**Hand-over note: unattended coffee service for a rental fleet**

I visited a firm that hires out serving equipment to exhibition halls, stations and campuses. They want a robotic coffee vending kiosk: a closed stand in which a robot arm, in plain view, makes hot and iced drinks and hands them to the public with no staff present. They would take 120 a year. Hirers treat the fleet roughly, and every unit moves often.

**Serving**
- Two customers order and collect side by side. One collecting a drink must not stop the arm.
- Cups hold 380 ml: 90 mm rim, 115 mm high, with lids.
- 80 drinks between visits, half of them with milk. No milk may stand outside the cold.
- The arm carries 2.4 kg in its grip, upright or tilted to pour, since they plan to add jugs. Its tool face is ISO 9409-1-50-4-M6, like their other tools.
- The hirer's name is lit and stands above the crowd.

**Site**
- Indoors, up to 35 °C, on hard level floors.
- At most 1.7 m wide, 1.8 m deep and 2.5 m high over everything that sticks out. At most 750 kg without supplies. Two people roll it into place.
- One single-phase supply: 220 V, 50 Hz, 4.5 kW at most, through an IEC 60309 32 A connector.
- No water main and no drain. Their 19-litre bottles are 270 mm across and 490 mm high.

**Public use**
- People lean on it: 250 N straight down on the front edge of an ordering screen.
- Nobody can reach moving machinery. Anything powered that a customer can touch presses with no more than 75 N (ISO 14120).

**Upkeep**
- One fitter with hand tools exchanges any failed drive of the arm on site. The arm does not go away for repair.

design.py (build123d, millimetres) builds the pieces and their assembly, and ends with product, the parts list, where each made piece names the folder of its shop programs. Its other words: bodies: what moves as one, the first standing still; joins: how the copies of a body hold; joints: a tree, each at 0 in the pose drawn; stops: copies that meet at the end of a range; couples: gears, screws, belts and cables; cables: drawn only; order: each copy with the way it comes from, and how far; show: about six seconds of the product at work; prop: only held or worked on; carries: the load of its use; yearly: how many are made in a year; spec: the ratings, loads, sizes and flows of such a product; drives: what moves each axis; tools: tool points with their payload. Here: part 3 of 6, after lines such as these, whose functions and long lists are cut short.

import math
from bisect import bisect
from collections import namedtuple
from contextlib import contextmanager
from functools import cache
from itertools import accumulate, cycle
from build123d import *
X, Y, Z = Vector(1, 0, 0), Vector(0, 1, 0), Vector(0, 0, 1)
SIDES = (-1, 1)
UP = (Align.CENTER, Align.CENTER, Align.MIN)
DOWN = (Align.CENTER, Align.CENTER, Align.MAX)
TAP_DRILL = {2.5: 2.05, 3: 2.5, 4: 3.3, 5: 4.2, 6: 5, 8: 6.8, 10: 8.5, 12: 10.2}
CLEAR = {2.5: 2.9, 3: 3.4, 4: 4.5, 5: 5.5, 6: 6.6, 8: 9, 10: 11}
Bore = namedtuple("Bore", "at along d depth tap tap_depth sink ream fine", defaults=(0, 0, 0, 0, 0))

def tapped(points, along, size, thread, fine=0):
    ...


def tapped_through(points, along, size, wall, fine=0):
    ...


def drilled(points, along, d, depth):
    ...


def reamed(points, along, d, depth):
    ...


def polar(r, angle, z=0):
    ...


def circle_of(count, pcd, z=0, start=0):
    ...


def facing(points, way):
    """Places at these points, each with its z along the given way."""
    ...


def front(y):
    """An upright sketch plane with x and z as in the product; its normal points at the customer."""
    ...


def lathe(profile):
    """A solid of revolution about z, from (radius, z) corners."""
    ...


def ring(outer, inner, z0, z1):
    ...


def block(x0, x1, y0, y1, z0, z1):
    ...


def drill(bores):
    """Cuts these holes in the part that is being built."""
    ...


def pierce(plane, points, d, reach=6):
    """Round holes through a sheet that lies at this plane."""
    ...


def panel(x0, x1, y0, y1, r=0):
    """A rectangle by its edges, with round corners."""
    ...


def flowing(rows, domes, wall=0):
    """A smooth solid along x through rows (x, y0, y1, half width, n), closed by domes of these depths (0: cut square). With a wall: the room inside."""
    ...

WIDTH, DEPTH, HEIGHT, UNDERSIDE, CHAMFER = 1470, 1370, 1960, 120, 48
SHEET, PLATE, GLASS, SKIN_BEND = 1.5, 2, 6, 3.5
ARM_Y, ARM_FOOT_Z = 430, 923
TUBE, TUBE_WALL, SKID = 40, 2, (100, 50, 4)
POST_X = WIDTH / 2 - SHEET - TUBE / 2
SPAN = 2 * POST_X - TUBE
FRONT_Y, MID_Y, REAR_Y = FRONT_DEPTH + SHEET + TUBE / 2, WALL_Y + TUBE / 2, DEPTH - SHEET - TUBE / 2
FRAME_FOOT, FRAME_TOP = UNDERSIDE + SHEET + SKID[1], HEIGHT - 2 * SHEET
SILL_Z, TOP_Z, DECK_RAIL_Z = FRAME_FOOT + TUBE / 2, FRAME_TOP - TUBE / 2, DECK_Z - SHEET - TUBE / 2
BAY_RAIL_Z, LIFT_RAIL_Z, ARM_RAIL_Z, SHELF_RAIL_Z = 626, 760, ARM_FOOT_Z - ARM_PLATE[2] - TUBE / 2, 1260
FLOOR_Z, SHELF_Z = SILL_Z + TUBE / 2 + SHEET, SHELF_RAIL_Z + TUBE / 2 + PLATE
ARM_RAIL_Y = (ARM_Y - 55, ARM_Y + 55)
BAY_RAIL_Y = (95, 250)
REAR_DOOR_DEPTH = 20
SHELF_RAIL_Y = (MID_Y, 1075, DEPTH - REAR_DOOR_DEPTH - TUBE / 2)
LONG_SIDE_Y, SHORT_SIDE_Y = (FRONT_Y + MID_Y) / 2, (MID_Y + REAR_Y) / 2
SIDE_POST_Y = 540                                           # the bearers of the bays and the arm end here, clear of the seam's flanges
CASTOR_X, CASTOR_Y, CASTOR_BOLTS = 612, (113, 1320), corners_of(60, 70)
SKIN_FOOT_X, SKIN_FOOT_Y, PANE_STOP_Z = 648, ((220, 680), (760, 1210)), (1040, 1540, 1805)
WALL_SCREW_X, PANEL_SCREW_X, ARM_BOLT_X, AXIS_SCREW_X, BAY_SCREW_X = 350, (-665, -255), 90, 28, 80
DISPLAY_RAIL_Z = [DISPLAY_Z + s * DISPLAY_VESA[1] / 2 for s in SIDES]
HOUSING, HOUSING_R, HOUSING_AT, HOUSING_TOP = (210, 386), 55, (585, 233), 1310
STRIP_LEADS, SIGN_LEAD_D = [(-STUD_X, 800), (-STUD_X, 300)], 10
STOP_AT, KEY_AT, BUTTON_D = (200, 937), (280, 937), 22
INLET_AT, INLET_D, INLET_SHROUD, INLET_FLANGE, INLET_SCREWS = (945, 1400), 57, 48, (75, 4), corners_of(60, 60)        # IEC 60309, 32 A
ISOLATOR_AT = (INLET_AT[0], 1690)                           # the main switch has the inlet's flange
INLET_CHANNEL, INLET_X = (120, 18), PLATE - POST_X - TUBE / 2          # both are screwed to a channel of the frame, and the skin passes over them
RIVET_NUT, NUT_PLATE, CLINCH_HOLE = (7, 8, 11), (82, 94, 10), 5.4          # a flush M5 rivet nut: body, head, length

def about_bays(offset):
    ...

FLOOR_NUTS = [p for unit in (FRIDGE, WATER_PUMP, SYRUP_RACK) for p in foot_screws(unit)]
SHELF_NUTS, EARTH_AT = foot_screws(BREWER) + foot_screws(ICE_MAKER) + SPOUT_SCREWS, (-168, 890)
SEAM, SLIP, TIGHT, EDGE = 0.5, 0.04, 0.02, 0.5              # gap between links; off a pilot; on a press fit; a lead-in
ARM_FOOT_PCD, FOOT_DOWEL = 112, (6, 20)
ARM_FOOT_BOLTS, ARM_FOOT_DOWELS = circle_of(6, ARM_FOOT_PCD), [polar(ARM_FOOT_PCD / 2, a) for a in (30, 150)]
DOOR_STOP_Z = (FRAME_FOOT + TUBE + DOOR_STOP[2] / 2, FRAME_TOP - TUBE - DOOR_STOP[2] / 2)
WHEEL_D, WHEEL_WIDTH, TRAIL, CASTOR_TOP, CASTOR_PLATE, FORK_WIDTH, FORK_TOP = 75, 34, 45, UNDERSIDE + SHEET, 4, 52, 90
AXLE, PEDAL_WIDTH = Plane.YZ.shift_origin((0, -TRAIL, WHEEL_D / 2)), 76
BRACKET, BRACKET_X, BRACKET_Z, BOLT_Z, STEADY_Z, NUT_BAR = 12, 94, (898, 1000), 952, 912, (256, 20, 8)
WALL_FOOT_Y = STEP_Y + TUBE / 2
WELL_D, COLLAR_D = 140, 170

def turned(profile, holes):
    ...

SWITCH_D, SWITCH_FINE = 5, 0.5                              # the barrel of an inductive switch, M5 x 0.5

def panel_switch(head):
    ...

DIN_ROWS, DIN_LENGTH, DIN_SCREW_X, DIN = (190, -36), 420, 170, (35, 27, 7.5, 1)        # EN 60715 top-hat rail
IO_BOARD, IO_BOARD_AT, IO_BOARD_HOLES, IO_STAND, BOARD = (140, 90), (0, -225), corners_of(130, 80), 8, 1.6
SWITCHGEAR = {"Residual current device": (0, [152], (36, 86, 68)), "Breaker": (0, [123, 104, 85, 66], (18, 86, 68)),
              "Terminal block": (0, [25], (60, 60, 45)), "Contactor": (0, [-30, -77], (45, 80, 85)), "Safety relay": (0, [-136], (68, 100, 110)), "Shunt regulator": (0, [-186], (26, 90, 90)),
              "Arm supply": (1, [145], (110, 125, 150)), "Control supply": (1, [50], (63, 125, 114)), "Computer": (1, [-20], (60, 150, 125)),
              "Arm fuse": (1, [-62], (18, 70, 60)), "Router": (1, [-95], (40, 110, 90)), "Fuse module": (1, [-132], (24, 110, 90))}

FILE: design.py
def make_din_rail():
    width, trough, high, t = DIN
    with BuildPart() as din:
        add(block(-DIN_LENGTH / 2, DIN_LENGTH / 2, -trough / 2, trough / 2, 0, high))
        add(block(-DIN_LENGTH / 2, DIN_LENGTH / 2, -width / 2, width / 2, high - t, high))
        add(block(-DIN_LENGTH / 2, DIN_LENGTH / 2, t - trough / 2, trough / 2 - t, t, high), mode=Mode.SUBTRACT)
        pierce(Plane.XY, [(s * DIN_SCREW_X, 0) for s in SIDES], CLEAR[4])
    return din.part


def make_switchgear(name):
    """A case that clips over the rail's two edges."""
    (width, high, deep), (rail_width, trough, top, t) = SWITCHGEAR[name][2], DIN
    with BuildPart() as case:
        add(block(-width / 2, width / 2, -high / 2, high / 2, top - t - 2, deep * 0.7))
        add(block(-width / 2, width / 2, 20 - high / 2, high / 2 - 20, deep * 0.7, deep))
        add(block(-width, width, -rail_width / 2, rail_width / 2, top - t, top), mode=Mode.SUBTRACT)
        add(block(-width, width, 1 - rail_width / 2, rail_width / 2 - 1, 0, top), mode=Mode.SUBTRACT)
    return case.part


def make_io_board():
    with BuildPart() as board:
        with BuildSketch():
            Rectangle(*IO_BOARD)
            with Locations(*IO_BOARD_HOLES):
                Circle(3.2 / 2, mode=Mode.SUBTRACT)
        extrude(amount=BOARD)
    return board.part


# ---------------------------------------------------------------- joint cartridges
# A joint's frame: z runs toward the driven link, which starts at z = 0. The motor's parts count z from the reducer's back.
# The reducers have long cups, so their output bearings stand out into the driven link by the rise, under a hat-shaped flange.
Size = namedtuple("Size", "number case back rise pcd hub hub_pcd hub_screw cup stator rotor")
SIZE_20 = Size(20, 70, -28, 15, 64, 45, 34, 4, 57, 50, 29)
SIZE_17 = Size(17, 62, -25, 14, 56, 38, 27, 4, 50, 44, 26)
SIZE_14 = Size(14, 55, -24, 12, 49, 31, 24, 3, 43, 38, 23)
HUB_RISE, CASE_FRONT, CASE_GRIP, BEARING_BACK, PILOT = 1.5, -1, 20, -13, 1.5
SHIELD, CUP_FLANGE, MOTOR_ROOM, CUP_WALL, BRAKE, LEDGE = 6, 4, 20, 6, 8, 8
BALL_BEARING, SHAFT_BORE, SHAFT_END, ROTOR_SEAT, WIRE_TUBE = (15, 24, 5), 11, 14, 17, (10, 8)       # 6802
END_FLAT = 6.6                                              # wave generator and brake disc slip onto a flat at each end of the shaft, and are bonded there
BEARING_SEAT, FLOAT = BALL_BEARING[1] + 0.02, 0.2           # the outer rings slip in and are bonded; the rear one finds its own depth
WAVE_Z = (2.5, 9.5)
LEDGE_Z, MOTOR_END = -SHIELD - CUP_FLANGE, -SHIELD - MOTOR_ROOM
CUP_END = MOTOR_END - CUP_WALL
BRAKE_END = CUP_END - BRAKE
POST_LENGTH, COVER_POST_LENGTH, DRIVE_BOARD, POST_PCD = 6, 5, (43, 11), 34
BOARD_Z = BRAKE_END - POST_LENGTH
BOARD_BACK = BOARD_Z - BOARD
POSTS_END = BOARD_BACK - COVER_POST_LENGTH
# The motor's magnet ring turns above the board. The joint's angle is read by light, from a code disc behind the board, so neither disturbs the other.
MAGNET_RING, CODE_DISC, CODE_HUB, CODE_GAP = (20, 3), (22, 1), (12, 1.5), 2.4
# The tube's bush is pressed against a shoulder in a bored H7 seat, where its bore closes to 10.04: the ground journal then has 0.14 of play.
TUBE_BUSH, BUSH_PRESS, TUBE_JOURNAL = (12, 10.1, 6), 0.06, 9.9
FIELD_SENSOR_R, CODE_TRACK_R = 12, 9.3                      # the ring gives 42 to 122 mT at its sensor
SHAFT_TAIL, TUBE_TAIL = BOARD_Z + 0.5, BOARD_BACK - CODE_GAP - CODE_DISC[1]
POSTS, LEAD_ANGLE = circle_of(3, POST_PCD), 77
# The leads of motor and brake end in pin headers on the brake's back. The board plugs onto both as it is set on its posts.
LEAD_WAY, PIN_PITCH, HEADER, BRAKE_PINS_AT = polar(POST_PCD / 2, LEAD_ANGLE), 2.5, 1.5, (18.5, 259)
MOTOR_PINS = Plane(origin=LEAD_WAY + Z * BOARD_Z, x_dir=polar(1, LEAD_ANGLE), z_dir=Z)
BRAKE_PINS = Plane(origin=polar(*BRAKE_PINS_AT, BOARD_Z), x_dir=polar(1, BRAKE_PINS_AT[1] + 90), z_dir=Z)
# Supply and bus plug in behind the board; in each socket's frame the cores leave along x. The plug is slim enough to pass through the wire tube.
# Under a cover the inlet lead comes round through a notch. The outlet lead is tied down on its plug's tongue, before the length that twists.
BOARD_PLUG, BOARD_SOCKET, PLUG_LIFT, TIE_TONGUE, CORE_D, CORE_PITCH = (6.5, 7, 3.5), (7.5, 8.5), 6.5, (4.5, 7, 0.75), 2, 2.2
OUTLET_AT, NOTCH_AT, LEAD_NOTCH = (12.5, 150), (20.5, 214), 12
BOARD_INLET = Plane(origin=(-16, -6, BOARD_BACK), x_dir=-Y, z_dir=-Z)
BOARD_OUTLET = Plane(origin=polar(*OUTLET_AT, BOARD_BACK), x_dir=polar(-1, OUTLET_AT[1]), z_dir=-Z)
SUPPLY_HOLES, SUPPLY_HOLE_D = [frame.from_local_coords((-5.5, -s * 1.4)) - Z * BOARD_BACK for frame in (BOARD_INLET, BOARD_OUTLET) for s in SIDES], 1.5
CAPACITOR, CAPACITOR_AT = (8, 12), (15.8, 316)              # it lies behind the board, bedded in silicone
CAPACITOR_BED = Plane(origin=polar(*CAPACITOR_AT, BOARD_BACK), x_dir=polar(1, CAPACITOR_AT[1] + 90), z_dir=-Z)
CAPACITOR_LEGS = [(CAPACITOR[1] / 2 + 1.3, s * 1.75) for s in SIDES]
FLANGE_BORE, FLANGE_HEIGHT, FLANGE_WEB, FLANGE_SKIRT, CROWN_STEP = 7, 14, 5.5, 6, 4
RADIAL_Z, RADIAL_ANGLES, LINK_DOWEL, LINK_DOWEL_ANGLE = 8.5, (72, 94, 168, 192, 266, 288), 5, 130
CASE_DOWEL, HUB_DOWEL_LENGTH = (3, 20), 8                   # each pair of dowels stands unevenly, so that its pieces fit one way only


def case_bolts(size, z=0):
    return circle_of(8, size.pcd, z, 22.5)


def cartridge_bolts(size, z=0):
    return case_bolts(size, z)[::4]


def ledge_bolts(size, z=0):
    return [p for k, p in enumerate(case_bolts(size, z)) if k % 4]


def case_dowels(size, z=0):
    return [polar(size.pcd / 2, a, z) for a in (0, 135)]


def hub_dowels(size, z=0):
    return [polar(size.hub_pcd / 2, a, z) for a in (30, 150)]


def hub_holes(size):
    return tapped(circle_of(6, size.hub_pcd, size.rise + HUB_RISE), -Z, size.hub_screw, 7.5)


def raised(profile, rise):
    return [(r, z + rise) for r, z in profile]


def raceway(size, play):
    r = size.hub / 2 + play
    return [(r, -5), (r + 3, -8), (r, -11)]


def make_bearing_outer(size):
    nose, seal, step, bore = size.pcd / 2 - 3.5, size.hub / 2 + 3, size.back + CASE_GRIP, size.hub / 2 + 0.03
    r, cup = (size.case - SLIP) / 2, size.hub / 2 + 2.8
    race = [(cup, BEARING_BACK), (bore, BEARING_BACK), *raceway(size, 0.03)[::-1], (bore, -4), (seal, -4), (seal, CASE_FRONT), (nose, CASE_FRONT)]
    return turned([(nose, step), (r, step), (r, BEARING_BACK), (cup, BEARING_BACK), *raised(race, size.rise)], drilled(case_bolts(size, step), -Z, CLEAR[3], CASE_GRIP))


def make_bearing_inner(size):
    r, bore = size.hub / 2, WIRE_TUBE[0] / 2
    return turned(raised([(bore, HUB_RISE), (r - EDGE, HUB_RISE), (r, HUB_RISE - EDGE), *raceway(size, 0), (r, BEARING_BACK - 0.5), (bore, BEARING_BACK - 0.5)], size.rise),
                  hub_holes(size) + drilled(hub_dowels(size, size.rise + HUB_RISE), -Z, size.hub_screw - TIGHT, HUB_DOWEL_LENGTH / 2))


def make_circular_spline(size):
    teeth, r, recess = size.hub / 2 + 2.6, (size.case - SLIP) / 2, size.pcd / 2 - 3.5
    return turned([(teeth, BEARING_BACK), (r, BEARING_BACK), (r, size.back), (recess, size.back), (recess, size.back + PILOT + 0.2), (teeth, size.back + PILOT + 0.2)],
                  drilled(case_bolts(size, BEARING_BACK), -Z, CLEAR[3], CASE_GRIP) + drilled(case_dowels(size, size.back), Z, CASE_DOWEL[0] + TIGHT, 6))


def make_flexspline(size):
    r, top = size.hub / 2 + 2.5, size.rise + BEARING_BACK - 0.5
    return lathe([(8, top), (r, top), (r, size.back + 2), (r - 0.6, size.back + 2), (r - 0.6, top - 0.6), (8, top - 0.6)])


def flatted_bore(z0, z1):
    """Adds the flat to a bore that goes on an end of the rotor shaft."""
    add(block(-3, 3, END_FLAT + SLIP / 2, SHAFT_END / 2 + 1, z0, z1))


def make_wave_generator(size):
    ends = [size.back + z for z in WAVE_Z]
    with BuildPart() as generator:
        add(ring(size.hub + 3.7, SHAFT_END, *ends))
        flatted_bore(*ends)
    return generator.part


def make_lip_seal(size):
    r = size.hub / 2
    return lathe(raised([(r, -1.2), (r + 1, CASE_FRONT), (r + 3, CASE_FRONT), (r + 3, -4), (r + 2.2, -4), (r + 2.2, -1.8), (r + 1, -1.8), (r, -2.6)], size.rise))


def shield_profile(size):
    r, pilot, spigot, seat = size.case / 2 - 0.1, (size.pcd - 7 - SLIP) / 2, (size.stator - SLIP) / 2, BEARING_SEAT / 2
    return [(seat - 1.5, PILOT), (pilot - EDGE, PILOT), (pilot, PILOT - EDGE), (pilot, 0), (r, 0), (r, -SHIELD), (spigot, -SHIELD), (spigot, EDGE - SHIELD - PILOT),
            (spigot - EDGE, -SHIELD - PILOT), (seat + EDGE, -SHIELD - PILOT), (seat, EDGE - SHIELD - PILOT), (seat, BALL_BEARING[2] - SHIELD), (seat - 1.5, BALL_BEARING[2] - SHIELD)]


def shield_holes(size):
    return drilled(case_bolts(size), -Z, CLEAR[3], SHIELD + 1) + reamed(case_dowels(size), -Z, CASE_DOWEL[0] + TIGHT, SHIELD + 2)


def cup_profile(size):
    r, bore, seat = size.case / 2 - 0.1, size.stator / 2, BEARING_SEAT / 2
    return [(bore + EDGE, -SHIELD), (r, -SHIELD), (r, LEDGE_Z), (size.cup / 2, LEDGE_Z), (size.cup / 2, CUP_END + EDGE), (size.cup / 2 - EDGE, CUP_END), (seat - 1.5, CUP_END),
            (seat - 1.5, MOTOR_END - BALL_BEARING[2] - FLOAT), (seat, MOTOR_END - BALL_BEARING[2] - FLOAT), (seat, MOTOR_END - EDGE), (seat + EDGE, MOTOR_END), (bore, MOTOR_END), (bore, -SHIELD - EDGE)]


def cup_holes(size):
    return (drilled(ledge_bolts(size, -SHIELD), -Z, CLEAR[3], CUP_FLANGE + 1) + tapped_through(cartridge_bolts(size, -SHIELD), -Z, 3, CUP_FLANGE)
            + tapped_through([p + Z * CUP_END for p in POSTS], Z, 2.5, CUP_WALL) + drilled([LEAD_WAY + Z * CUP_END], Z, 3.5, CUP_WALL + 1)
            + reamed(case_dowels(size, -SHIELD), -Z, CASE_DOWEL[0] - TIGHT, CUP_FLANGE + 2))


def make_stator(size):
    return ring(size.stator - SLIP, size.rotor + 1, MOTOR_END, MOTOR_END + 18)


def make_rotor(size):
    return ring(size.rotor, ROTOR_SEAT + SLIP, MOTOR_END + 3, MOTOR_END + 17)


NOSE, JOURNAL = (SHAFT_END - 0.03) / 2, (BALL_BEARING[0] + TIGHT / 2) / 2
SHAFT_ENDS = (WAVE_Z, (SHAFT_TAIL, CUP_END - 1))
SHAFT_PROFILE = [(SHAFT_BORE / 2, WAVE_Z[1]), (NOSE - 0.3, WAVE_Z[1]), (NOSE, WAVE_Z[1] - 0.3), (NOSE, WAVE_Z[0]), (JOURNAL - 0.2, WAVE_Z[0]), (JOURNAL, WAVE_Z[0] - 0.3),
                 (JOURNAL, -SHIELD), (ROTOR_SEAT / 2, -SHIELD), (ROTOR_SEAT / 2, -SHIELD - 1), (9.5, -SHIELD - 1), (9.5, MOTOR_END + 17), (ROTOR_SEAT / 2, MOTOR_END + 17),
                 (ROTOR_SEAT / 2, MOTOR_END), (JOURNAL, MOTOR_END), (JOURNAL, CUP_END - 0.7), (JOURNAL - 0.2, CUP_END - 1), (NOSE, CUP_END - 1), (NOSE, SHAFT_TAIL + 0.3),
                 (NOSE - 0.3, SHAFT_TAIL), (TUBE_BUSH[0] / 2 + 0.15, SHAFT_TAIL), (TUBE_BUSH[0] / 2, SHAFT_TAIL + EDGE),
                 (TUBE_BUSH[0] / 2, SHAFT_TAIL + TUBE_BUSH[2]), (SHAFT_BORE / 2, SHAFT_TAIL + TUBE_BUSH[2])]


def make_rotor_shaft():
    with BuildPart() as shaft:
        add(lathe(SHAFT_PROFILE))
        add([block(-NOSE, NOSE, END_FLAT, NOSE + 1, *ends) for ends in SHAFT_ENDS], mode=Mode.SUBTRACT)
    return shaft.part


def make_bearing_inner_ring():
    return ring(17.9, BALL_BEARING[0], 0, BALL_BEARING[2])


def make_bearing_outer_ring():
    return ring(BALL_BEARING[1], 18, 0, BALL_BEARING[2])


def make_brake_body():
    return turned([(9.5, CUP_END), (20.5, CUP_END), (20.5, BRAKE_END), (9.5, BRAKE_END), (9.5, CUP_END - 3.1), (14.5, CUP_END - 3.1), (14.5, CUP_END - 1.4), (9.5, CUP_END - 1.4)],
                  drilled([p + Z * CUP_END for p in POSTS], -Z, CLEAR[2.5], BRAKE) + drilled([LEAD_WAY + Z * CUP_END], -Z, 3.5, BRAKE))


def make_brake_disc():
    r, back = SHAFT_END / 2, SHAFT_TAIL + MAGNET_RING[1]
    with BuildPart() as disc:
        add(lathe([(r, CUP_END - 1), (9, CUP_END - 1), (9, CUP_END - 1.5), (14, CUP_END - 1.5), (14, CUP_END - 3), (9, CUP_END - 3), (9, back), (r, back)]))
        flatted_bore(back, CUP_END - 1)
    return disc.part


def make_motor_encoder_ring():
    return ring(MAGNET_RING[0], SHAFT_END + SLIP, SHAFT_TAIL, SHAFT_TAIL + MAGNET_RING[1])


def make_output_encoder_ring():
    """The four sprung jaws of its hub grip the wire tube, so it pulls off to free the board."""
    bore, face = TUBE_JOURNAL - SLIP, TUBE_TAIL + CODE_DISC[1]
    with BuildPart() as disc:
        add([ring(CODE_DISC[0], bore, TUBE_TAIL, face), ring(CODE_HUB[0], bore, face, face + CODE_HUB[1])])
        with BuildSketch(Plane.XY.offset(face)):
            with PolarLocations(bore / 2, 4):
                Rectangle(4, 0.6)
        extrude(amount=CODE_HUB[1], mode=Mode.SUBTRACT)
    return disc.part


def make_tube_bush():
    """It steadies the wire tube beside the code disc, and keeps the reducer's grease off the board."""
    return ring(TUBE_BUSH[0] + BUSH_PRESS, TUBE_BUSH[1], SHAFT_TAIL, SHAFT_TAIL + TUBE_BUSH[2])


def wire_tube_seats(size):
    """Diameter, from and to: the journal, and the length that is bonded into the reducer's hub."""
    step = size.back + SHAFT_TAIL + TUBE_BUSH[2] + 2
    return [(TUBE_JOURNAL, size.back + TUBE_TAIL, step), (WIRE_TUBE[0] - 0.05, step, size.rise + FLANGE_WEB)]


def wire_tube(size):
    with BuildPart() as tube:
        add([ring(d, WIRE_TUBE[1], low, high) for d, low, high in wire_tube_seats(size)])
    return tube.part


def make_drive_board():
    with BuildPart() as board:
        with BuildSketch():
            Circle(DRIVE_BOARD[0] / 2)
            Circle(DRIVE_BOARD[1] / 2, mode=Mode.SUBTRACT)
            with Locations(*POSTS):
                Circle(2.7 / 2, mode=Mode.SUBTRACT)
            with Locations(polar(*NOTCH_AT)):
                Circle(LEAD_NOTCH / 2, mode=Mode.SUBTRACT)
            with Locations(*SUPPLY_HOLES):
                Circle(SUPPLY_HOLE_D / 2, mode=Mode.SUBTRACT)
        extrude(amount=BOARD)
    return board.part


def pin_strip(pins, width, low, high):
    with BuildPart() as body:
        with BuildSketch(Plane.XY.offset(low)):
            Rectangle(pins * PIN_PITCH, width)
        extrude(amount=high - low)
    return body.part


def make_pin_header(pins):
    return pin_strip(pins, 2 * PIN_PITCH, POST_LENGTH - HEADER, POST_LENGTH)


def make_pin_socket(pins):
    return pin_strip(pins, PIN_PITCH, 0, POST_LENGTH - HEADER)


def plug_key():
    """The contacts' housing: it stands up from the socket into the plug, and takes the lead's pull."""
    return block(-5.5, -1.5, -2.5, 2.5, 0, PLUG_LIFT)


def make_inlet_plug():
    with BuildPart() as plug:
        with Locations((-BOARD_PLUG[0] / 2, 0, PLUG_LIFT)):
            Box(*BOARD_PLUG)
        add(plug_key(), mode=Mode.SUBTRACT)
    return plug.part


def make_outlet_plug():
    (length, width, thick), top = TIE_TONGUE, PLUG_LIFT - CORE_D / 2
    with BuildPart() as plug:
        add([make_inlet_plug(), block(0, length, -width / 2, width / 2, top - thick, top)])
    return plug.part


def make_board_socket():
    """The plug is pressed on from above, and a barbed arm on each side latches over it."""
    (length, width), half, top = BOARD_SOCKET, BOARD_PLUG[1] / 2, PLUG_LIFT + BOARD_PLUG[2] / 2
    with BuildPart() as socket:
        add([block(-length, 0, -width / 2, width / 2, 0, 1.5), block(-length, 0, 0.5 - half, half - 0.5, 0, top - BOARD_PLUG[2]), plug_key()])
        with BuildSketch(Plane.YZ.offset(-2)):
            Polygon((half, 0), (width / 2, 0), (width / 2, top), (half, top + 0.8), (half - 0.4, top), (half, top), align=None)
            mirror(about=Plane.YZ)
        extrude(amount=-3)
    return socket.part


def make_cable_tie():
    (length, width, thick), band = TIE_TONGUE, 0.7
    low, high = PLUG_LIFT - CORE_D / 2 - thick, PLUG_LIFT + CORE_D / 2
    with BuildPart() as tie:
        with BuildSketch(Plane.YZ.offset(length / 2)):
            add([panel(-width / 2 - band, width / 2 + band, low - band, high + band, band), panel(-width / 2 - 2, 0, low, high)])
            add(panel(-width / 2, width / 2, low, high), mode=Mode.SUBTRACT)
        extrude(amount=2.5 / 2, both=True)
    return tie.part


def make_bulk_capacitor():
    d, length = CAPACITOR
    with BuildPart() as can:
        with BuildSketch(Plane.YZ):
            with Locations((0, d / 2)):
                Circle(d / 2)
            Rectangle(d / 2, 1, align=(Align.CENTER, Align.MIN))
        extrude(amount=length / 2, both=True)
        for x, y in CAPACITOR_LEGS:
            add([block(0, x, y - 0.3, y + 0.3, d / 2 - 0.3, d / 2 + 0.3), block(x - 0.3, x + 0.3, y - 0.3, y + 0.3, 0, d / 2 + 0.3)])
    return can.part


BOARD_POST_STUD, COVER_POST_STUD, POST_THREAD = BRAKE + 5, 5, 4.5


def hex_post(length, stud):
    with BuildPart() as post:
        with BuildSketch():
            RegularPolygon(2, 6, major_radius=False)
        extrude(amount=length)
        Cylinder(2.5 / 2, stud, align=DOWN)
        add(ring(2.5, 0, length - POST_THREAD, length), mode=Mode.SUBTRACT)
    return post.part


def make_board_post():
    return hex_post(POST_LENGTH, BOARD_POST_STUD)


def make_cover_post():
    return hex_post(COVER_POST_LENGTH, COVER_POST_STUD)


def flange_underside(size):
    return [(FLANGE_BORE, HUB_RISE), ((size.hub + SLIP) / 2, HUB_RISE), ((size.hub + SLIP) / 2, 0)]


def flange_profile(size):
    r, skirt, crown, top = (size.case - SLIP) / 2, size.case / 2 - FLANGE_SKIRT, size.case / 2 - CROWN_STEP, size.rise + FLANGE_WEB
    return [*raised(flange_underside(size), size.rise), (skirt, size.rise), (skirt, 0), (r, 0), (r, FLANGE_HEIGHT - EDGE), (r - EDGE, FLANGE_HEIGHT),
            (crown, FLANGE_HEIGHT), (crown, top - EDGE), (crown - EDGE, top), (FLANGE_BORE, top)]


def hub_screws(size, z):
    return circle_of(6, size.hub_pcd, z)


def web_holes(size, top):
    return drilled(hub_screws(size, top), -Z, CLEAR[size.hub_screw], FLANGE_WEB) + reamed(hub_dowels(size, top), -Z, size.hub_screw + TIGHT, FLANGE_WEB)


def flange_holes(size):
    r = (size.case - SLIP) / 2
    return (web_holes(size, size.rise + FLANGE_WEB) + [hole for a in RADIAL_ANGLES for hole in tapped_through([polar(r, a, RADIAL_Z)], polar(-1, a), 4, FLANGE_SKIRT)]
            + reamed([polar(r, LINK_DOWEL_ANGLE, RADIAL_Z)], polar(-1, LINK_DOWEL_ANGLE), LINK_DOWEL + TIGHT, FLANGE_SKIRT + 2))


# Each joint's outlet lead ends in a keyed socket on its flange. The next link's lead is plugged in there, just before that link slides on.
# It lies beside the axis, so the cores leave it 8 mm or more inside the link's throat.
# Along x from and to, width, thickness, the middle's height above the flange, the length of its foot, and how far it lies aside
Socket = namedtuple("Socket", "near far width thick lift foot aside")
JOINT_SOCKET, WRIST_SOCKET = Socket(-7, 16, 13, 5.5, 7.5, 9, 14), Socket(-7, 8.5, 10, 4, 6.5, 6, 12)


def lead_socket(socket):
    near, far, width, thick, lift, foot, aside = socket
    with BuildPart() as pair_of_plugs:
        add(block(near, far, aside - width / 2, aside + width / 2, lift - thick / 2, lift + thick / 2))
        add(block(-foot / 2, foot / 2, aside - width / 2, aside + width / 2, 0, lift))
    return pair_of_plugs.part


def make_tool_plug():
    """It stands in the tool flange's bore and mates as the gripper goes on over its pilot and dowel."""
    r, skirt = FLANGE_BORE - 0.05, WIRE_TUBE[0] / 2 + 0.1
    return lathe([(0, 0), (skirt, 0), (skirt, -3), (r, -3), (r, 3), (4.4, 3), (4.4, 10 - EDGE), (4.4 - EDGE, 10), (0, 10)])

def make_joint_socket():
    return lead_socket(JOINT_SOCKET)


def make_wrist_socket():
    return lead_socket(WRIST_SOCKET)


# ISO 9409-1-50-4-M6
TOOL_FLANGE, TOOL_PILOT, TOOL_BOLTS, TOOL_DOWEL = (63, 12), 31.5, circle_of(4, 50, start=45), polar(25, 90)
TOOL_FACE = SIZE_14.rise + TOOL_FLANGE[1]
TOOL_FLANGE_PROFILE = [*flange_underside(SIZE_14), (TOOL_FLANGE[0] / 2, 0), (TOOL_FLANGE[0] / 2, TOOL_FLANGE[1] - 1.5), (TOOL_FLANGE[0] / 2 - 1.5, TOOL_FLANGE[1]),
                       (TOOL_PILOT / 2 + EDGE, TOOL_FLANGE[1]), (TOOL_PILOT / 2, TOOL_FLANGE[1] - EDGE), (TOOL_PILOT / 2, FLANGE_WEB), (FLANGE_BORE, FLANGE_WEB)]
TOOL_FLANGE_HOLES = (web_holes(SIZE_14, FLANGE_WEB) + tapped_through([p + Z * TOOL_FLANGE[1] for p in TOOL_BOLTS], -Z, 6, TOOL_FLANGE[1])
                     + [Bore(TOOL_DOWEL + Z * TOOL_FLANGE[1], -Z, 5.8, TOOL_FLANGE[1] + 2, ream=6)])


def make_tool_flange():
    return turned(TOOL_FLANGE_PROFILE, TOOL_FLANGE_HOLES)


def make_front_shield_20():
    return turned(shield_profile(SIZE_20), shield_holes(SIZE_20))


def make_motor_cup_20():
    return turned(cup_profile(SIZE_20), cup_holes(SIZE_20))


def make_output_flange_20():
    return turned(flange_profile(SIZE_20), flange_holes(SIZE_20))


def make_wire_tube_20():
    return wire_tube(SIZE_20)


def make_front_shield_17():
    return turned(shield_profile(SIZE_17), shield_holes(SIZE_17))


def make_motor_cup_17():
    return turned(cup_profile(SIZE_17), cup_holes(SIZE_17))


def make_output_flange_17():
    return turned(flange_profile(SIZE_17), flange_holes(SIZE_17))


def make_wire_tube_17():
    return wire_tube(SIZE_17)


def make_front_shield_14():
    return turned(shield_profile(SIZE_14), shield_holes(SIZE_14))


def make_motor_cup_14():
    return turned(cup_profile(SIZE_14), cup_holes(SIZE_14))


def make_output_flange_14():
    return turned(flange_profile(SIZE_14), flange_holes(SIZE_14))


def make_wire_tube_14():
    return wire_tube(SIZE_14)


# ---------------------------------------------------------------- links
BASE_D, BASE_HEIGHT, BASE_FOOT = 92, 177, (130, 12)
SHOULDER_RISE, UPPER_ARM, FOREARM, ROLL_AT, HAND, HAND_SIDE = 83, 210, 205, 145, 170, 55
POSE = (-19, 28, -84, 0, -54, 0)
BIG_SEAM, WRIST_SEAM = 22, 20                               # how far a driven link starts from the arm's middle plane
WALL, BOSS_WALL, STOCK, LEAD_OUT = 4, 5, 3, 18
COVER_Z, COVER_WALL, COVER_OPENING, COVER_SEAL = BOARD_Z - 2, 2.5, 45, (47, 2)

# A link lies along x, and its cross joints along y. rows: x, y from, y to, half the width, fullness.
# socket and seat: the frames of the joint that drives it and of the one that it carries.
# clock: how far the cartridge is turned in its seat; sunk: how far the seat lies behind the link's mouth.
Link = namedtuple("Link", "rows domes socket socket_size socket_r seat seat_size covered clock sunk", defaults=(0, 0))


def in_line(x, y=0):
    return Plane(origin=(x, y, 0), x_dir=Y, z_dir=X)


def across(x, y):
    return Plane(origin=(x, y, 0), x_dir=X, z_dir=Y)


def boss_r(size):
    return size.case / 2 + BOSS_WALL


SHOULDER = Link(((-LEAD_OUT, -46, 46, 46, 2), (13, -46, 46, 46, 2), (24, -55, 36, 44, 2.1), (35, -63, 21, 42, 2.3), (50, -67, 17, 42, 2.5), (130, -68, 17, 42, 2.5)),
                (0, 38), in_line(0), SIZE_20, BASE_D / 2, across(SHOULDER_RISE, BIG_SEAM), SIZE_20, True)
UPPER = Link(((-42, 24, 80, 42, 2.4), (44, 24, 80, 42, 2.4), (68, 8, 79, 41, 2.3), (92, -10, 71, 39, 2.2), (111, -20, 48, 33, 2.1), (127, -42, 27, 33, 2.1),
              (146, -57, 20, 36, 2.3), (170, -63, 17, 38, 2.5), (248, -65, 17, 38, 2.5)),
             (42, 34), across(0, BIG_SEAM), SIZE_20, boss_r(SIZE_20), across(UPPER_ARM, BIG_SEAM), SIZE_17, True)
ELBOW = Link(((-38, 24, 78, 38, 2.4), (37, 24, 75, 38, 2.4), (52, -1, 67, 38, 2.3), (67, -27, 57, 38, 2.2), (85, -34, 44, 36, 2.1), (105, -33, 34, 33, 2),
              (125, -32.5, 32.5, 32.5, 2), (ROLL_AT + STOCK, -32.5, 32.5, 32.5, 2)),
             (38, 0), across(0, BIG_SEAM), SIZE_17, boss_r(SIZE_17), in_line(ROLL_AT), SIZE_14, False, clock=180)
WRIST = Link(((-LEAD_OUT, -32.5, 32.5, 32.5, 2), (13, -32.5, 32.5, 32.5, 2), (24, -45, 25, 33, 2.1), (35, -61, 17, 34, 2.3), (48, -66, 15, 34.5, 2.5), (97, -67, 15, 34.5, 2.5)),
             (0, 30), in_line(0), SIZE_14, boss_r(SIZE_14), across(FOREARM - ROLL_AT, WRIST_SEAM), SIZE_14, True)
HAND_LINK = Link(((-33, HAND_SIDE - 33, HAND_SIDE + 33, 33, 2), (HAND - TOOL_FLANGE[1] + STOCK, HAND_SIDE - 33, HAND_SIDE + 33, 33, 2)),
                 (33, 0), across(0, WRIST_SEAM), SIZE_14, boss_r(SIZE_14), in_line(HAND - TOOL_FLANGE[1] - SIZE_14.rise, HAND_SIDE), SIZE_14, False, sunk=SIZE_14.rise)


def throat(size):
    return size.case - 2 * CROWN_STEP + 2


def crosswise(frame):
    return frame.z_dir == Y


def cover_y(link):
    return link.seat.origin.Y + link.seat_size.back + COVER_Z


def beyond(y):
    return block(-100, 300, y - 60, y, -60, 60)


@cache
def link_outside(link):
    """The flowing body with a round boss at each cross joint; its mouths still have their stock."""
    with BuildPart() as outside:
        add(flowing(link.rows, link.domes))
        if crosswise(link.socket):
            r = link.socket_r
            add(link.socket * lathe([(0, -STOCK), (r, -STOCK), (r, FLANGE_HEIGHT + 2), (r - 6, 30), (0, 30)]))
        if crosswise(link.seat):
            r, back = boss_r(link.seat_size), link.seat_size.back
            add(link.seat * lathe([(0, STOCK), (r, STOCK), (r, back - 6), (r - 5, back - 18), (0, back - 18)]))
    return outside.part


@cache
def link_room(link):
    """The hollow, less the rings that are left for the socket, the reducer's seat and the cover's face."""
    socket, seat = link.socket_size, link.seat_size
    with BuildPart() as room:
        add(flowing(link.rows, link.domes, WALL))
        add(link.socket * ring(2 * link.socket_r - 1 if crosswise(link.socket) else 140, 0, -LEAD_OUT - 1, FLANGE_HEIGHT + WALL), mode=Mode.SUBTRACT)
        add(link.seat * ring(2 * boss_r(seat) - 1 if crosswise(link.seat) else 140, 0, seat.back + LEDGE_Z - LEDGE, link.sunk + 10), mode=Mode.SUBTRACT)
        if link.covered:
            add(beyond(cover_y(link) + WALL), mode=Mode.SUBTRACT)
        add(link.socket * ring(throat(socket), 0, FLANGE_HEIGHT - 1, 29 if crosswise(link.socket) else FLANGE_HEIGHT + WALL + 1))
    return room.part


SPOT = 3.5                                                  # a mouth is faced this far past its boss


def seat_bore(size, spot, mouth):
    r, ledge = size.case / 2, size.back + LEDGE_Z
    return lathe([(0, 30), (spot, 30), (spot, mouth), (r + EDGE, mouth), (r, mouth - EDGE), (r, ledge), (size.cup / 2 + 0.5, ledge), (size.cup / 2 + 0.5, ledge - LEDGE - 1), (0, ledge - LEDGE - 1)])


def socket_bore(size, spot):
    r = size.case / 2
    return lathe([(0, -30), (spot, -30), (spot, 0), (r + EDGE, 0), (r, EDGE), (r, FLANGE_HEIGHT), (0, FLANGE_HEIGHT)])


def in_frame(frame, holes):
    return [h._replace(at=frame.from_local_coords(h.at), along=frame.from_local_coords(h.along) - frame.origin) for h in holes]


def ledge_holes(size, clock=0):
    z = size.back + LEDGE_Z
    return tapped_through(case_bolts(size, z), -Z, 3, LEDGE) + reamed([p.rotate(Axis.Z, clock) for p in case_dowels(size, z)], -Z, CASE_DOWEL[0] + TIGHT, LEDGE + 2)


SINK, HEAD_DROP = 9.6, 0.3                                  # a countersink for M4, and how far the head lies under the skin


def link_holes(link):
    wall = link.socket_r - link.socket_size.case / 2
    radial = [Bore(polar(link.socket_r, a, RADIAL_Z), polar(-1, a), CLEAR[4], wall + 1, sink=SINK) for a in RADIAL_ANGLES]
    dowel = reamed([polar(link.socket_r + 1, LINK_DOWEL_ANGLE, RADIAL_Z)], polar(-1, LINK_DOWEL_ANGLE), LINK_DOWEL - TIGHT, wall + 3)
    return in_frame(link.seat, ledge_holes(link.seat_size, link.clock)) + in_frame(link.socket, radial + dowel)


@cache
def cast_link(link):
    with BuildPart() as casting:
        add(link_outside(link))
        add(link_room(link), mode=Mode.SUBTRACT)
        add(link.socket * socket_bore(link.socket_size, link.socket_r + SPOT), mode=Mode.SUBTRACT)
        add(link.seat * seat_bore(link.seat_size, boss_r(link.seat_size) + SPOT, link.sunk - SEAM), mode=Mode.SUBTRACT)
        if link.covered:
            face = link.seat_size.back + COVER_Z
            add(beyond(cover_y(link)), mode=Mode.SUBTRACT)
            add(link.seat * ring(COVER_OPENING, 0, face - 1, face + WALL + 1), mode=Mode.SUBTRACT)
        drill(link_holes(link))
    return casting.part


COVER_FLOOR, SEAL_GROOVE, SEAL_WASHER = 2, (2.8, 1.55), 0.5


def link_cover(link):
    """The slice of the skin behind a joint. It is screwed to the cartridge's three posts and presses an O-ring on the casting."""
    back = link.seat.offset(link.seat_size.back)
    with BuildPart() as hollow:
        add(flowing(link.rows, link.domes, COVER_WALL))
        add(beyond(cover_y(link) - 3), mode=Mode.INTERSECT)
        add(back * ring(COVER_OPENING, 0, COVER_Z - 4, COVER_Z + 1))
        add([back * Pos(p) * ring(8, 0, POSTS_END - 20, POSTS_END) for p in POSTS], mode=Mode.SUBTRACT)
    with BuildPart() as cover:
        add(flowing(link.rows, link.domes))
        add(beyond(cover_y(link)), mode=Mode.INTERSECT)
        add(hollow.part, mode=Mode.SUBTRACT)
        add(back * ring(COVER_SEAL[0] + 2 * SEAL_GROOVE[0] - 0.4, COVER_SEAL[0] - 0.4, COVER_Z - SEAL_GROOVE[1], COVER_Z), mode=Mode.SUBTRACT)
        with Locations(*[back.location * Pos(p) for p in POSTS]):
            add([ring(CLEAR[2.5], 0, POSTS_END - 20, POSTS_END), ring(5.2, 0, POSTS_END - 20, POSTS_END - COVER_FLOOR)], mode=Mode.SUBTRACT)
    return cover.part


def make_shoulder_link():
    return cast_link(SHOULDER)


def make_upper_arm_link():
    return cast_link(UPPER)


def make_elbow_link():
    return cast_link(ELBOW)


def make_wrist_link():
    return cast_link(WRIST)


def make_hand_link():
    return cast_link(HAND_LINK)


def make_shoulder_cover():
    return link_cover(SHOULDER)


def make_elbow_cover():
    return link_cover(UPPER)


def make_wrist_cover():
    return link_cover(WRIST)


def make_seal_washer():
    return ring(5, 2.6, 0, SEAL_WASHER)


def make_cover_seal():
    with BuildPart() as seal:
        Torus((COVER_SEAL[0] + COVER_SEAL[1]) / 2, COVER_SEAL[1] / 2)
    return seal.part


# The base lies in the frame of J1; its foot is under the deck
BASE_LEDGE, BASE_BORE, BASE_RECESS = SIZE_20.back + LEDGE_Z, 80, (98, 4)
SOCKET_PLATE_Z, SOCKET_PLATE_SCREWS = BASE_RECESS[1] - BASE_HEIGHT, circle_of(3, 87, start=90)
BASE_PROFILE = [(SIZE_20.case / 2 + EDGE, -SEAM), (BASE_D / 2 - EDGE, -SEAM), (BASE_D / 2, -SEAM - EDGE), (BASE_D / 2, BASE_FOOT[1] - BASE_HEIGHT),
                (BASE_FOOT[0] / 2, BASE_FOOT[1] - BASE_HEIGHT), (BASE_FOOT[0] / 2, -BASE_HEIGHT), (BASE_RECESS[0] / 2, -BASE_HEIGHT),
                (BASE_RECESS[0] / 2, SOCKET_PLATE_Z), (BASE_BORE / 2, SOCKET_PLATE_Z), (BASE_BORE / 2, -80),
                (SIZE_20.case / 2, -80), (SIZE_20.case / 2, BASE_LEDGE - LEDGE - 10), (SIZE_20.cup / 2 + 0.5, BASE_LEDGE - LEDGE - 10), (SIZE_20.cup / 2 + 0.5, BASE_LEDGE),
                (SIZE_20.case / 2, BASE_LEDGE), (SIZE_20.case / 2, -SEAM - EDGE)]
ARM_BASE_HOLES = (ledge_holes(SIZE_20) + drilled([p - Z * BASE_HEIGHT for p in ARM_FOOT_BOLTS], Z, CLEAR[6], BASE_FOOT[1] + 1)
                  + reamed([p - Z * BASE_HEIGHT for p in ARM_FOOT_DOWELS], Z, FOOT_DOWEL[0] + TIGHT, BASE_FOOT[1] + 2)
                  + tapped([p + Z * SOCKET_PLATE_Z for p in SOCKET_PLATE_SCREWS], Z, 3, 5.5))


def make_arm_base():
    return turned(BASE_PROFILE, ARM_BASE_HOLES)


def make_socket_plate():
    with BuildPart() as plate:
        with BuildSketch():
            Circle(BASE_RECESS[0] / 2 - 0.5)
        extrude(amount=-SHEET)
        pierce(Plane.XY, [(0, 0)], BUTTON_D + 0.5)
        pierce(Plane.XY, SOCKET_PLATE_SCREWS, CLEAR[3])
    return plate.part


BASE_SOCKET = 20                                            # its lead is drawn up through the arm plate and plugged in before the arm is set down


def make_base_socket():
    return panel_switch([(14, 0), (14, 3), (11, 3), (11, BASE_SOCKET), (9, BASE_SOCKET), (9, 6), (0, 6)])


def make_base_collar():                                     # one of two halves
    with BuildPart() as collar:
        with BuildSketch():
            Circle(COLLAR_D / 2)
            Circle(BASE_D / 2 + 0.5, mode=Mode.SUBTRACT)
            Rectangle(COLLAR_D, 0.4, mode=Mode.SUBTRACT)
            split(bisect_by=Plane.XZ)
        extrude(amount=SHEET)
    return collar.part


# ---------------------------------------------------------------- gripper, which the bare flange needs to move a cup
# z runs out of the flange, the fingers slide along x, and y points down while a cup is held.
GRIPPER, GRIPPER_FLANGE, JAW_X, JAW_RANGE, CUP_REACH = (86, 24, 52), 8, (18, 30), (-17, 11), 130
FINGER, FINGER_R, FINGER_SCREW_Z, PIN, SLEEVE = (10, 8), 52, (63, 71), (5, 30), (14, 20)
FINGER_SCREW_X = sum(JAW_X) / 2
FINGER_PINS = [Vector(FINGER_R * math.cos(math.radians(20)), 0, CUP_REACH + s * FINGER_R * math.sin(math.radians(20))) for s in SIDES]
JAW_HOLES = tapped_through([(FINGER_SCREW_X, FINGER[1] / 2, z) for z in FINGER_SCREW_Z], Y, 3, 6)
FINGER_HOLES = ([Bore(p - Y * FINGER[1] / 2, Y, 4.8, FINGER[1] + 2, ream=PIN[0] - TIGHT) for p in FINGER_PINS]
                + drilled([(FINGER_SCREW_X, -FINGER[1] / 2, z) for z in FINGER_SCREW_Z], Y, CLEAR[3], FINGER[1] + 1))


def make_gripper_case():
    (width, thick, high), near, far = GRIPPER, JAW_X[0] + JAW_RANGE[0], JAW_X[1] + JAW_RANGE[1]
    with BuildPart() as case:
        Cylinder(TOOL_FLANGE[0] / 2, GRIPPER_FLANGE, align=UP)
        Cylinder((TOOL_PILOT - SLIP) / 2, 3, align=DOWN)
        with Locations(TOOL_DOWEL):
            Cylinder(5.98 / 2, 6, align=DOWN)
        extrude(Plane.XY.offset(GRIPPER_FLANGE) * panel(-width / 2, width / 2, -thick / 2, thick / 2, 4), amount=high - GRIPPER_FLANGE)
        add(block(-far, far, -7.05, 7.05, high - 14.05, high - 8), mode=Mode.SUBTRACT)
        for x0, x1 in ((near, far), (-far, -near)):
            add([block(x0, x1, -7.05, 7.05, high - 8, high - 3.95), block(x0, x1, -4.05, 4.05, high - 4, high)], mode=Mode.SUBTRACT)
        pierce(Plane.XY, TOOL_BOLTS, CLEAR[6], GRIPPER_FLANGE)
        pierce(Plane.XY, [(0, 0)], 9, 4)
    return case.part


def make_gripper_jaw():
    high = GRIPPER[2]
    with BuildPart() as jaw:
        add(block(-20, JAW_X[1], 0.4, 7, high - 14, high - 8.7))                       # its rack
        add([block(*JAW_X, 0.4, 7, high - 10, high - 7), block(*JAW_X, -7, 7, high - 7.9, high - 4), block(*JAW_X, -4, 4, high - 4, high + 1)])
        add([block(*JAW_X, -10, 10, high + 0.1, high + 6), block(*JAW_X, FINGER[1] / 2, FINGER[1] / 2 + 6, high + 6, FINGER_SCREW_Z[1] + 5)])
        drill(JAW_HOLES)
    return jaw.part


def make_finger():
    centre = Vector(0, CUP_REACH)
    with BuildPart() as finger:
        with BuildSketch(front(0)):
            SlotArc(Edge.make_three_point_arc(*[centre + polar(FINGER_R, a) for a in (-62, 0, 21)]), FINGER[0])
            add(panel(*JAW_X, GRIPPER[2] + 6, CUP_REACH - FINGER_R + 7))
        extrude(amount=FINGER[1] / 2, both=True)
        drill(FINGER_HOLES)
    return finger.part


def make_finger_pin():
    return lathe([(0, 0), (2, 0), (PIN[0] / 2, 0.5), (PIN[0] / 2, PIN[1] - 0.5), (2, PIN[1]), (0, PIN[1])])


def make_finger_sleeve():
    return ring(SLEEVE[0], PIN[0] - 0.5, 0, SLEEVE[1])


# ---------------------------------------------------------------- standard fasteners
def socket_head(profile, key, top, deep):
    with BuildPart() as screw:
        add(lathe(profile))
        with BuildSketch(Plane.XY.offset(top)):
            RegularPolygon(key / 2, 6, major_radius=False)
        extrude(amount=-deep, mode=Mode.SUBTRACT)
    return screw.part


def shank(d, length):
    return [(0, -length), (d * 0.39, -length), (d / 2, d * 0.11 - length)]


def make_cap_screw(d, length):                              # ISO 4762
    head, key = {2.5: (4.5, 2), 3: (5.5, 2.5), 4: (7, 3), 5: (8.5, 4), 6: (10, 5), 8: (13, 6)}[d]
    return socket_head([*shank(d, length), (d / 2, 0), (head / 2, 0), (head / 2, d), (0, d)], key, d, d * 0.55)


def make_button_screw(d, length):                           # ISO 7380
    head, key, high = *{3: (5.7, 2), 4: (7.6, 2.5), 5: (9.5, 3), 6: (10.5, 4)}[d], d * 0.55
    return socket_head([*shank(d, length), (d / 2, 0), (head / 2, 0), (head * 0.45, high * 0.4), (key * 0.65, high), (0, high)], key, high, high * 0.6)


def make_countersunk_screw(d, length):                      # ISO 10642
    return socket_head([*shank(d, length), (d / 2, -d * 0.62), (d * 1.12, 0), (0, 0)], 2.5, 0, 1.8)


def hexagon(flats, high):
    with BuildSketch(mode=Mode.PRIVATE) as shape:
        RegularPolygon(flats / 2, 6, major_radius=False, rotation=30)
    extrude(shape.sketch, amount=high)


def make_hex_bolt(d, length):                               # ISO 4017
    with BuildPart() as bolt:
        hexagon(*{4: (7, 2.8), 10: (16, 6.4)}[d])
        add(lathe([*shank(d, length), (d / 2, 0), (0, 0)]))
    return bolt.part


def make_nut(d):                                            # ISO 4032, but M12 is the thin nut of ISO 4035
    with BuildPart() as nut:
        hexagon(*{3: (5.5, 2.4), 4: (7, 3.2), 5: (8, 4.7), 8: (13, 6.8), 12: (18, 6)}[d])
        Hole(d / 2)
    return nut.part


def make_switch_nut():                                      # ISO 4035
    with BuildPart() as nut:
        hexagon(8, 2.7)
        Hole(SWITCH_D / 2)
    return nut.part


def make_dowel(d, length):                                  # ISO 2338
    return lathe([(0, 0), (d / 2 - EDGE, 0), (d / 2, EDGE), (d / 2, length - EDGE), (d / 2 - EDGE, length), (0, length)])


def make_pull_dowel(length):                                # ISO 8735, with a thread to draw it by
    return turned([(0, -length), (LINK_DOWEL / 2 - EDGE, -length), (LINK_DOWEL / 2, EDGE - length), (LINK_DOWEL / 2, 0), (0, 0)], drilled([(0, 0, 0)], -Z, TAP_DRILL[3], 6))


def make_set_screw(d, length):                              # ISO 4026
    return socket_head([(0, -length), (d * 0.31, -length), (d / 2, d * 0.19 - length), (d / 2, 0), (0, 0)], 2, 0, 1.5)


def make_stud(d, length):
    return ring(d, 0, 0, length)


def make_clinch_nut():
    return lathe([(2, -0.9), (2.7, -0.9), (2.7, 0), (3.95, 0), (3.95, 2), (2, 2)])


def make_rivet_nut():
    (body, head, length), bevel = RIVET_NUT, (RIVET_NUT[1] - RIVET_NUT[0]) / 2
    return lathe([(2.7, 0), (head / 2, 0), (body / 2, -bevel), (body / 2, -length), (2.5, -length), (2.5, -3), (2.7, -3)])


def make_grommet(d, t):
    r = d / 2
    return lathe([(r - 2, -1.5), (r + 1, -1.5), (r + 1.5, 0), (r, 0), (r, t), (r + 3, t), (r + 2, t + 1.5), (r - 2, t + 1.5)])


def make_cable_bush():
    r = SIGN_LEAD_D / 2
    return lathe([(r - 1.5, 1.5), (r + 2, 1.5), (r + 2, 0), (r - 0.3, 0), (r - 0.3, -50), (r - 1.5, -50)])


def make_lock_washer():
    return ring(8, 4.3, 0, 0.5)


def make_earth_lug():
    with BuildPart() as lug:
        with BuildSketch():
            SlotCenterPoint((0, 6), (0, 12), 8)
            Circle(4.3 / 2, mode=Mode.SUBTRACT)
        extrude(amount=1)
        add(block(-2.5, 2.5, 8, 16, 0, 5))
    return lug.part


def make_standoff():
    return ring(4.2, 3, 0, IO_STAND)


# ---------------------------------------------------------------- where each copy stands, in the order of assembly
# Every screw in the arm, its plate, the shutters and the four linear axes is set with thread-locking compound.
AT, BODIES, JOINS, JOINTS, STOPS, COUPLES, DRIVES, STEPS = {}, {"frame": []}, [], [], [], [], [], [[]]
HERE, QUARTER, HALF, OVER = Location(), Rot(0, 0, 90), Rot(0, 0, 180), Rot(0, 180, 0)
OUTSIDE = 2100                                              # a move that leaves the cabinet from anywhere


def listed(v):
    return [round(c, 4) for c in v]


def axis_of(at):
    return Plane(at).z_dir


def place(piece, spots, body="frame"):
    """Enters copies of a piece and gives their names."""
    spots = spots if isinstance(spots, list) else [spots]
    before = len(AT.setdefault(piece, []))
    AT[piece] += spots
    names = [f"{piece}-{before + k + 1}" for k in range(len(spots))]
    BODIES.setdefault(body, []).extend(names)
    return names


def put(names, way=None, travel=60, **more):
    """A step of assembly: from one way, or along a list of moves."""
    how = {} if way is None else {"path": [listed(move) for move in way]} if isinstance(way, list) else {"from": listed(way), "travel": travel}
    STEPS[-1].append({"put": names, **how, **more})
    return names


def fit(piece, spots, way=None, travel=60, body="frame"):
    return put(place(piece, spots, body), way, travel)


def fasten(piece, spots, body="frame", onward=(), **more):
    """Screws and nuts come in along their own axes."""
    ways = {}
    for name, at in zip(place(piece, spots, body), spots):
        ways.setdefault(tuple(listed(axis_of(at))), []).append(name)
    for way, names in ways.items():
        travel = 4 + (float(piece.rpartition("x")[2]) if "x" in piece else 12)
        put(names, [Vector(way) * travel, *onward] if onward else way, travel, **more)
    return sum(ways.values(), [])


@contextmanager
def bench(name, way, travel=OUTSIDE):
    """What is built aside and then put in as one."""
    STEPS.append([])
    yield
    steps = STEPS.pop()
    STEPS[-1].append({"group": name, "steps": steps})
    put([f"@{name}"], way, travel)


def join(these, those, how):
    JOINS.extend([a, b, how] for a in these for b in those)


def pair(these, those, how):
    JOINS.extend([a, b, how] for a, b in zip(these, those))


def on(at, points, way):
    return [at * spot for spot in facing(points, way)]


def upright(points, y):
    return [(x, y, z) for x, z in points]


def level(points, z):
    return [(x, y, z) for x, y, *_ in points]


def on_left_side(point, x=-WIDTH / 2):
    return Plane(origin=(x, *point), x_dir=-Y, z_dir=-X).location


LUGS = {}


def earth(name, sheet, point, out, toward, body="frame"):
    """A flush stud of its own in a bare patch of the sheet, with a toothed washer, the lug and a nut."""
    at = Plane(origin=point, x_dir=toward.cross(out), z_dir=out).location
    join(fit("Stud M4x10", at * Pos(0, 0, -SHEET), -out, 14, body), sheet, "press")
    fit_lug(name, at, body)


def fit_lug(name, at, body="frame"):
    fit("Lock washer", at, axis_of(at), 15, body)
    fit("Earth lug", at * Pos(0, 0, 0.5), axis_of(at), 15, body)
    fasten("Nut M4", [at * Pos(0, 0, 1.5)], body)
    LUGS[name] = (at * Pos(0, 16, 3)).position


def weld_frame():
    """MIG-welded in a jig, then powder-coated as one, with threads and earth points masked."""
    skids = fit("Skid", [Pos(s * CASTOR_X, 0, UNDERSIDE + SHEET) for s in SIDES])
    sills = fit("Plain rail", [Pos(0, y, SILL_Z) for y in (FRONT_Y, MID_Y, REAR_Y, ARM_Y, SHELF_RAIL_Y[1])], Z)
    join(sills, skids, "weld")
    posts = [[], [], []]
    for s in SIDES:
        for row, piece, y, turn in zip(posts, ("Front post", "Middle post", "Rear post"), (FRONT_Y, MID_Y, REAR_Y), (HERE, HERE, HALF)):
            row += fit(piece, Pos(s * POST_X, y, FRAME_FOOT) * turn, X * s)
    for sill, row in zip(sills, posts):
        join([sill], row, "weld")

    def side_rails(piece, span, z):
        rails = [fit(piece, Pos(s * POST_X, (LONG_SIDE_Y, SHORT_SIDE_Y)[span], z) * Rot(0, 0, 90 * s), X * s)[0] for s in SIDES]
        pair(rails, posts[span], "weld")
        pair(rails, posts[span + 1], "weld")
        return rails

    def cross_rail(piece, y, z, ends, turn=HERE):
        name = fit(piece, Pos(0, y, z) * turn, Z, OUTSIDE - z)
        join(name, ends, "weld")
        return name

    def bearers(z):
        rails = [fit("Bearer", Pos(s * POST_X, (FRONT_Y + SIDE_POST_Y) / 2, z) * QUARTER, X * s)[0] for s in SIDES]
        pair(rails, posts[0], "weld")
        pair(rails, side_posts, "weld")
        return rails

    ends = side_rails("Long side rail", 0, SILL_Z)
    join(sills[3:4], ends, "weld")
    side_posts = [fit("Side post", Pos(s * POST_X, SIDE_POST_Y, (SILL_Z + DECK_RAIL_Z) / 2) * Rot(0, 90 * s, 0), X * s)[0] for s in SIDES]
    pair(side_posts, ends, "weld")
    join(sills[4:], side_rails("Short side rail", 1, SILL_Z), "weld")
    with bench("floor", Z):
        floor = fit("Floor", Pos(0, 0, FLOOR_Z - SHEET))
        join(fit("Clinch nut", facing(level(FLOOR_NUTS, FLOOR_Z - SHEET), -Z), -Z, 10), floor, "press")
    join(floor, sills, "weld")
    ends = bearers(BAY_RAIL_Z)
    for y in BAY_RAIL_Y:
        cross_rail("Bay rail", y, BAY_RAIL_Z, ends)
    cross_rail("Bay rail", ARM_RAIL_Y[0], LIFT_RAIL_Z, bearers(LIFT_RAIL_Z))
    ends = bearers(ARM_RAIL_Z)
    for y in ARM_RAIL_Y:
        beam = cross_rail("Arm rail", y, ARM_RAIL_Z, ends)
        join(fit("Rail sleeve", [Pos(s * ARM_BOLT_X, y, ARM_RAIL_Z - TUBE / 2) for s in SIDES], Z, 45), beam, "weld")
    pair(side_posts, side_rails("Window rail", 0, DECK_RAIL_Z), "weld")
    cross_rail("Deck rail", WALL_FOOT_Y, DECK_RAIL_Z, side_rails("Short side rail", 1, DECK_RAIL_Z))
    ends = cross_rail("Deck rail", FRONT_Y, DECK_RAIL_Z, posts[0]) + cross_rail("Plain rail", MID_Y, DECK_RAIL_Z, posts[1])
    join(fit("Screen bracket", [Pos(x, 0, 0) for x in about_bays(BRACKET_X)], -Y), ends[:1], "weld")
    join(fit("Joist", [Pos(s * HOUSING_AT[0], LONG_SIDE_Y, DECK_RAIL_Z) * QUARTER for s in SIDES], Z), ends, "weld")
    join(fit("Long side rail", [Pos(s * 130, LONG_SIDE_Y, DECK_RAIL_Z) * QUARTER for s in SIDES], Z), ends, "weld")
    ends = side_rails("Short side rail", 1, SHELF_RAIL_Z)
    rails = [cross_rail(piece, y, SHELF_RAIL_Z, at)[0] for piece, y, at in zip(("Plain rail", "Plain rail", "Latch rail"), SHELF_RAIL_Y, (posts[1], ends, ends))]
    with bench("shelf", Z, 800):
        shelf = fit("Shelf", Pos(0, 0, SHELF_Z - PLATE))
        join(fit("Clinch nut", facing(level(SHELF_NUTS, SHELF_Z - PLATE), -Z), -Z, 10) + fit("Stud M4x10", Pos(*EARTH_AT, SHELF_Z - PLATE), -Z, 15), shelf, "press")
    join(shelf, rails, "weld")
    for z in DISPLAY_RAIL_Z:
        cross_rail("Display rail", MID_Y, z, posts[1])
    tops = side_rails("Short top rail", 1, TOP_Z)
    with bench("inlet channel", -X, 60):
        channel = fit("Inlet channel", HERE)
        nuts = [spot for point in (INLET_AT, ISOLATOR_AT) for spot in on(on_left_side(point, INLET_X), level(INLET_SCREWS, -PLATE), -Z)]
        join(fit("Clinch nut", nuts, X, 10), channel, "press")
    join(channel, ends[:1] + tops[:1], "weld")
    for s, post, top in zip(SIDES, posts[0], side_rails("Long top rail", 0, TOP_Z)):
        join(fit("Pane stop", [Pos(0, 0, z) * (HERE if s > 0 else OVER) for z in PANE_STOP_Z], X * s), [post], "weld")
        join(fit("Side liner", Pos(s * (SPAN - SHEET) / 2, 0, 0), Z, 1100), [post, top], "weld")
    for y, row, turn in zip((FRONT_Y, MID_Y, REAR_Y), posts, (HERE, HALF, HERE)):
        lintel = cross_rail("Top rail", y, TOP_Z, row, turn)
    pair(fit("Door stop", [Pos(0, DEPTH - REAR_DOOR_DEPTH, z) for z in DOOR_STOP_Z], Y), sills[2:3] + lintel, "weld")


def fit_castors():
    for at in [Pos(s * CASTOR_X, y, 0) for y in CASTOR_Y for s in SIDES]:
        fit("Nut plate", at * Pos(0, 0, CASTOR_TOP + SKID[2]), Y * (at.position.Y - DEPTH / 2), 200)
        put(place("Castor plate", at) + place("Castor fork", at) + place("Castor wheel", at * AXLE.location), -Z)
        for x, y in CASTOR_BOLTS:
            fit("Bolt M10x20", on(at, [(x, y, CASTOR_TOP - CASTOR_PLATE)], -Z), [-Z * 20.5, X * x * 2])


# Motor, nut, rated and peak force. A door's motor stalls at 40 N. Even without friction in the screw, and with the door's weight, it would press with 71 N,
# which stays under the 75 N that ISO 14120 allows a powered guard.
LINEAR_DRIVES = {"Lift": ("Stepper", "Lead nut", 50, 90), "Door": ("Door stepper", "Door lead nut", 30, 40)}
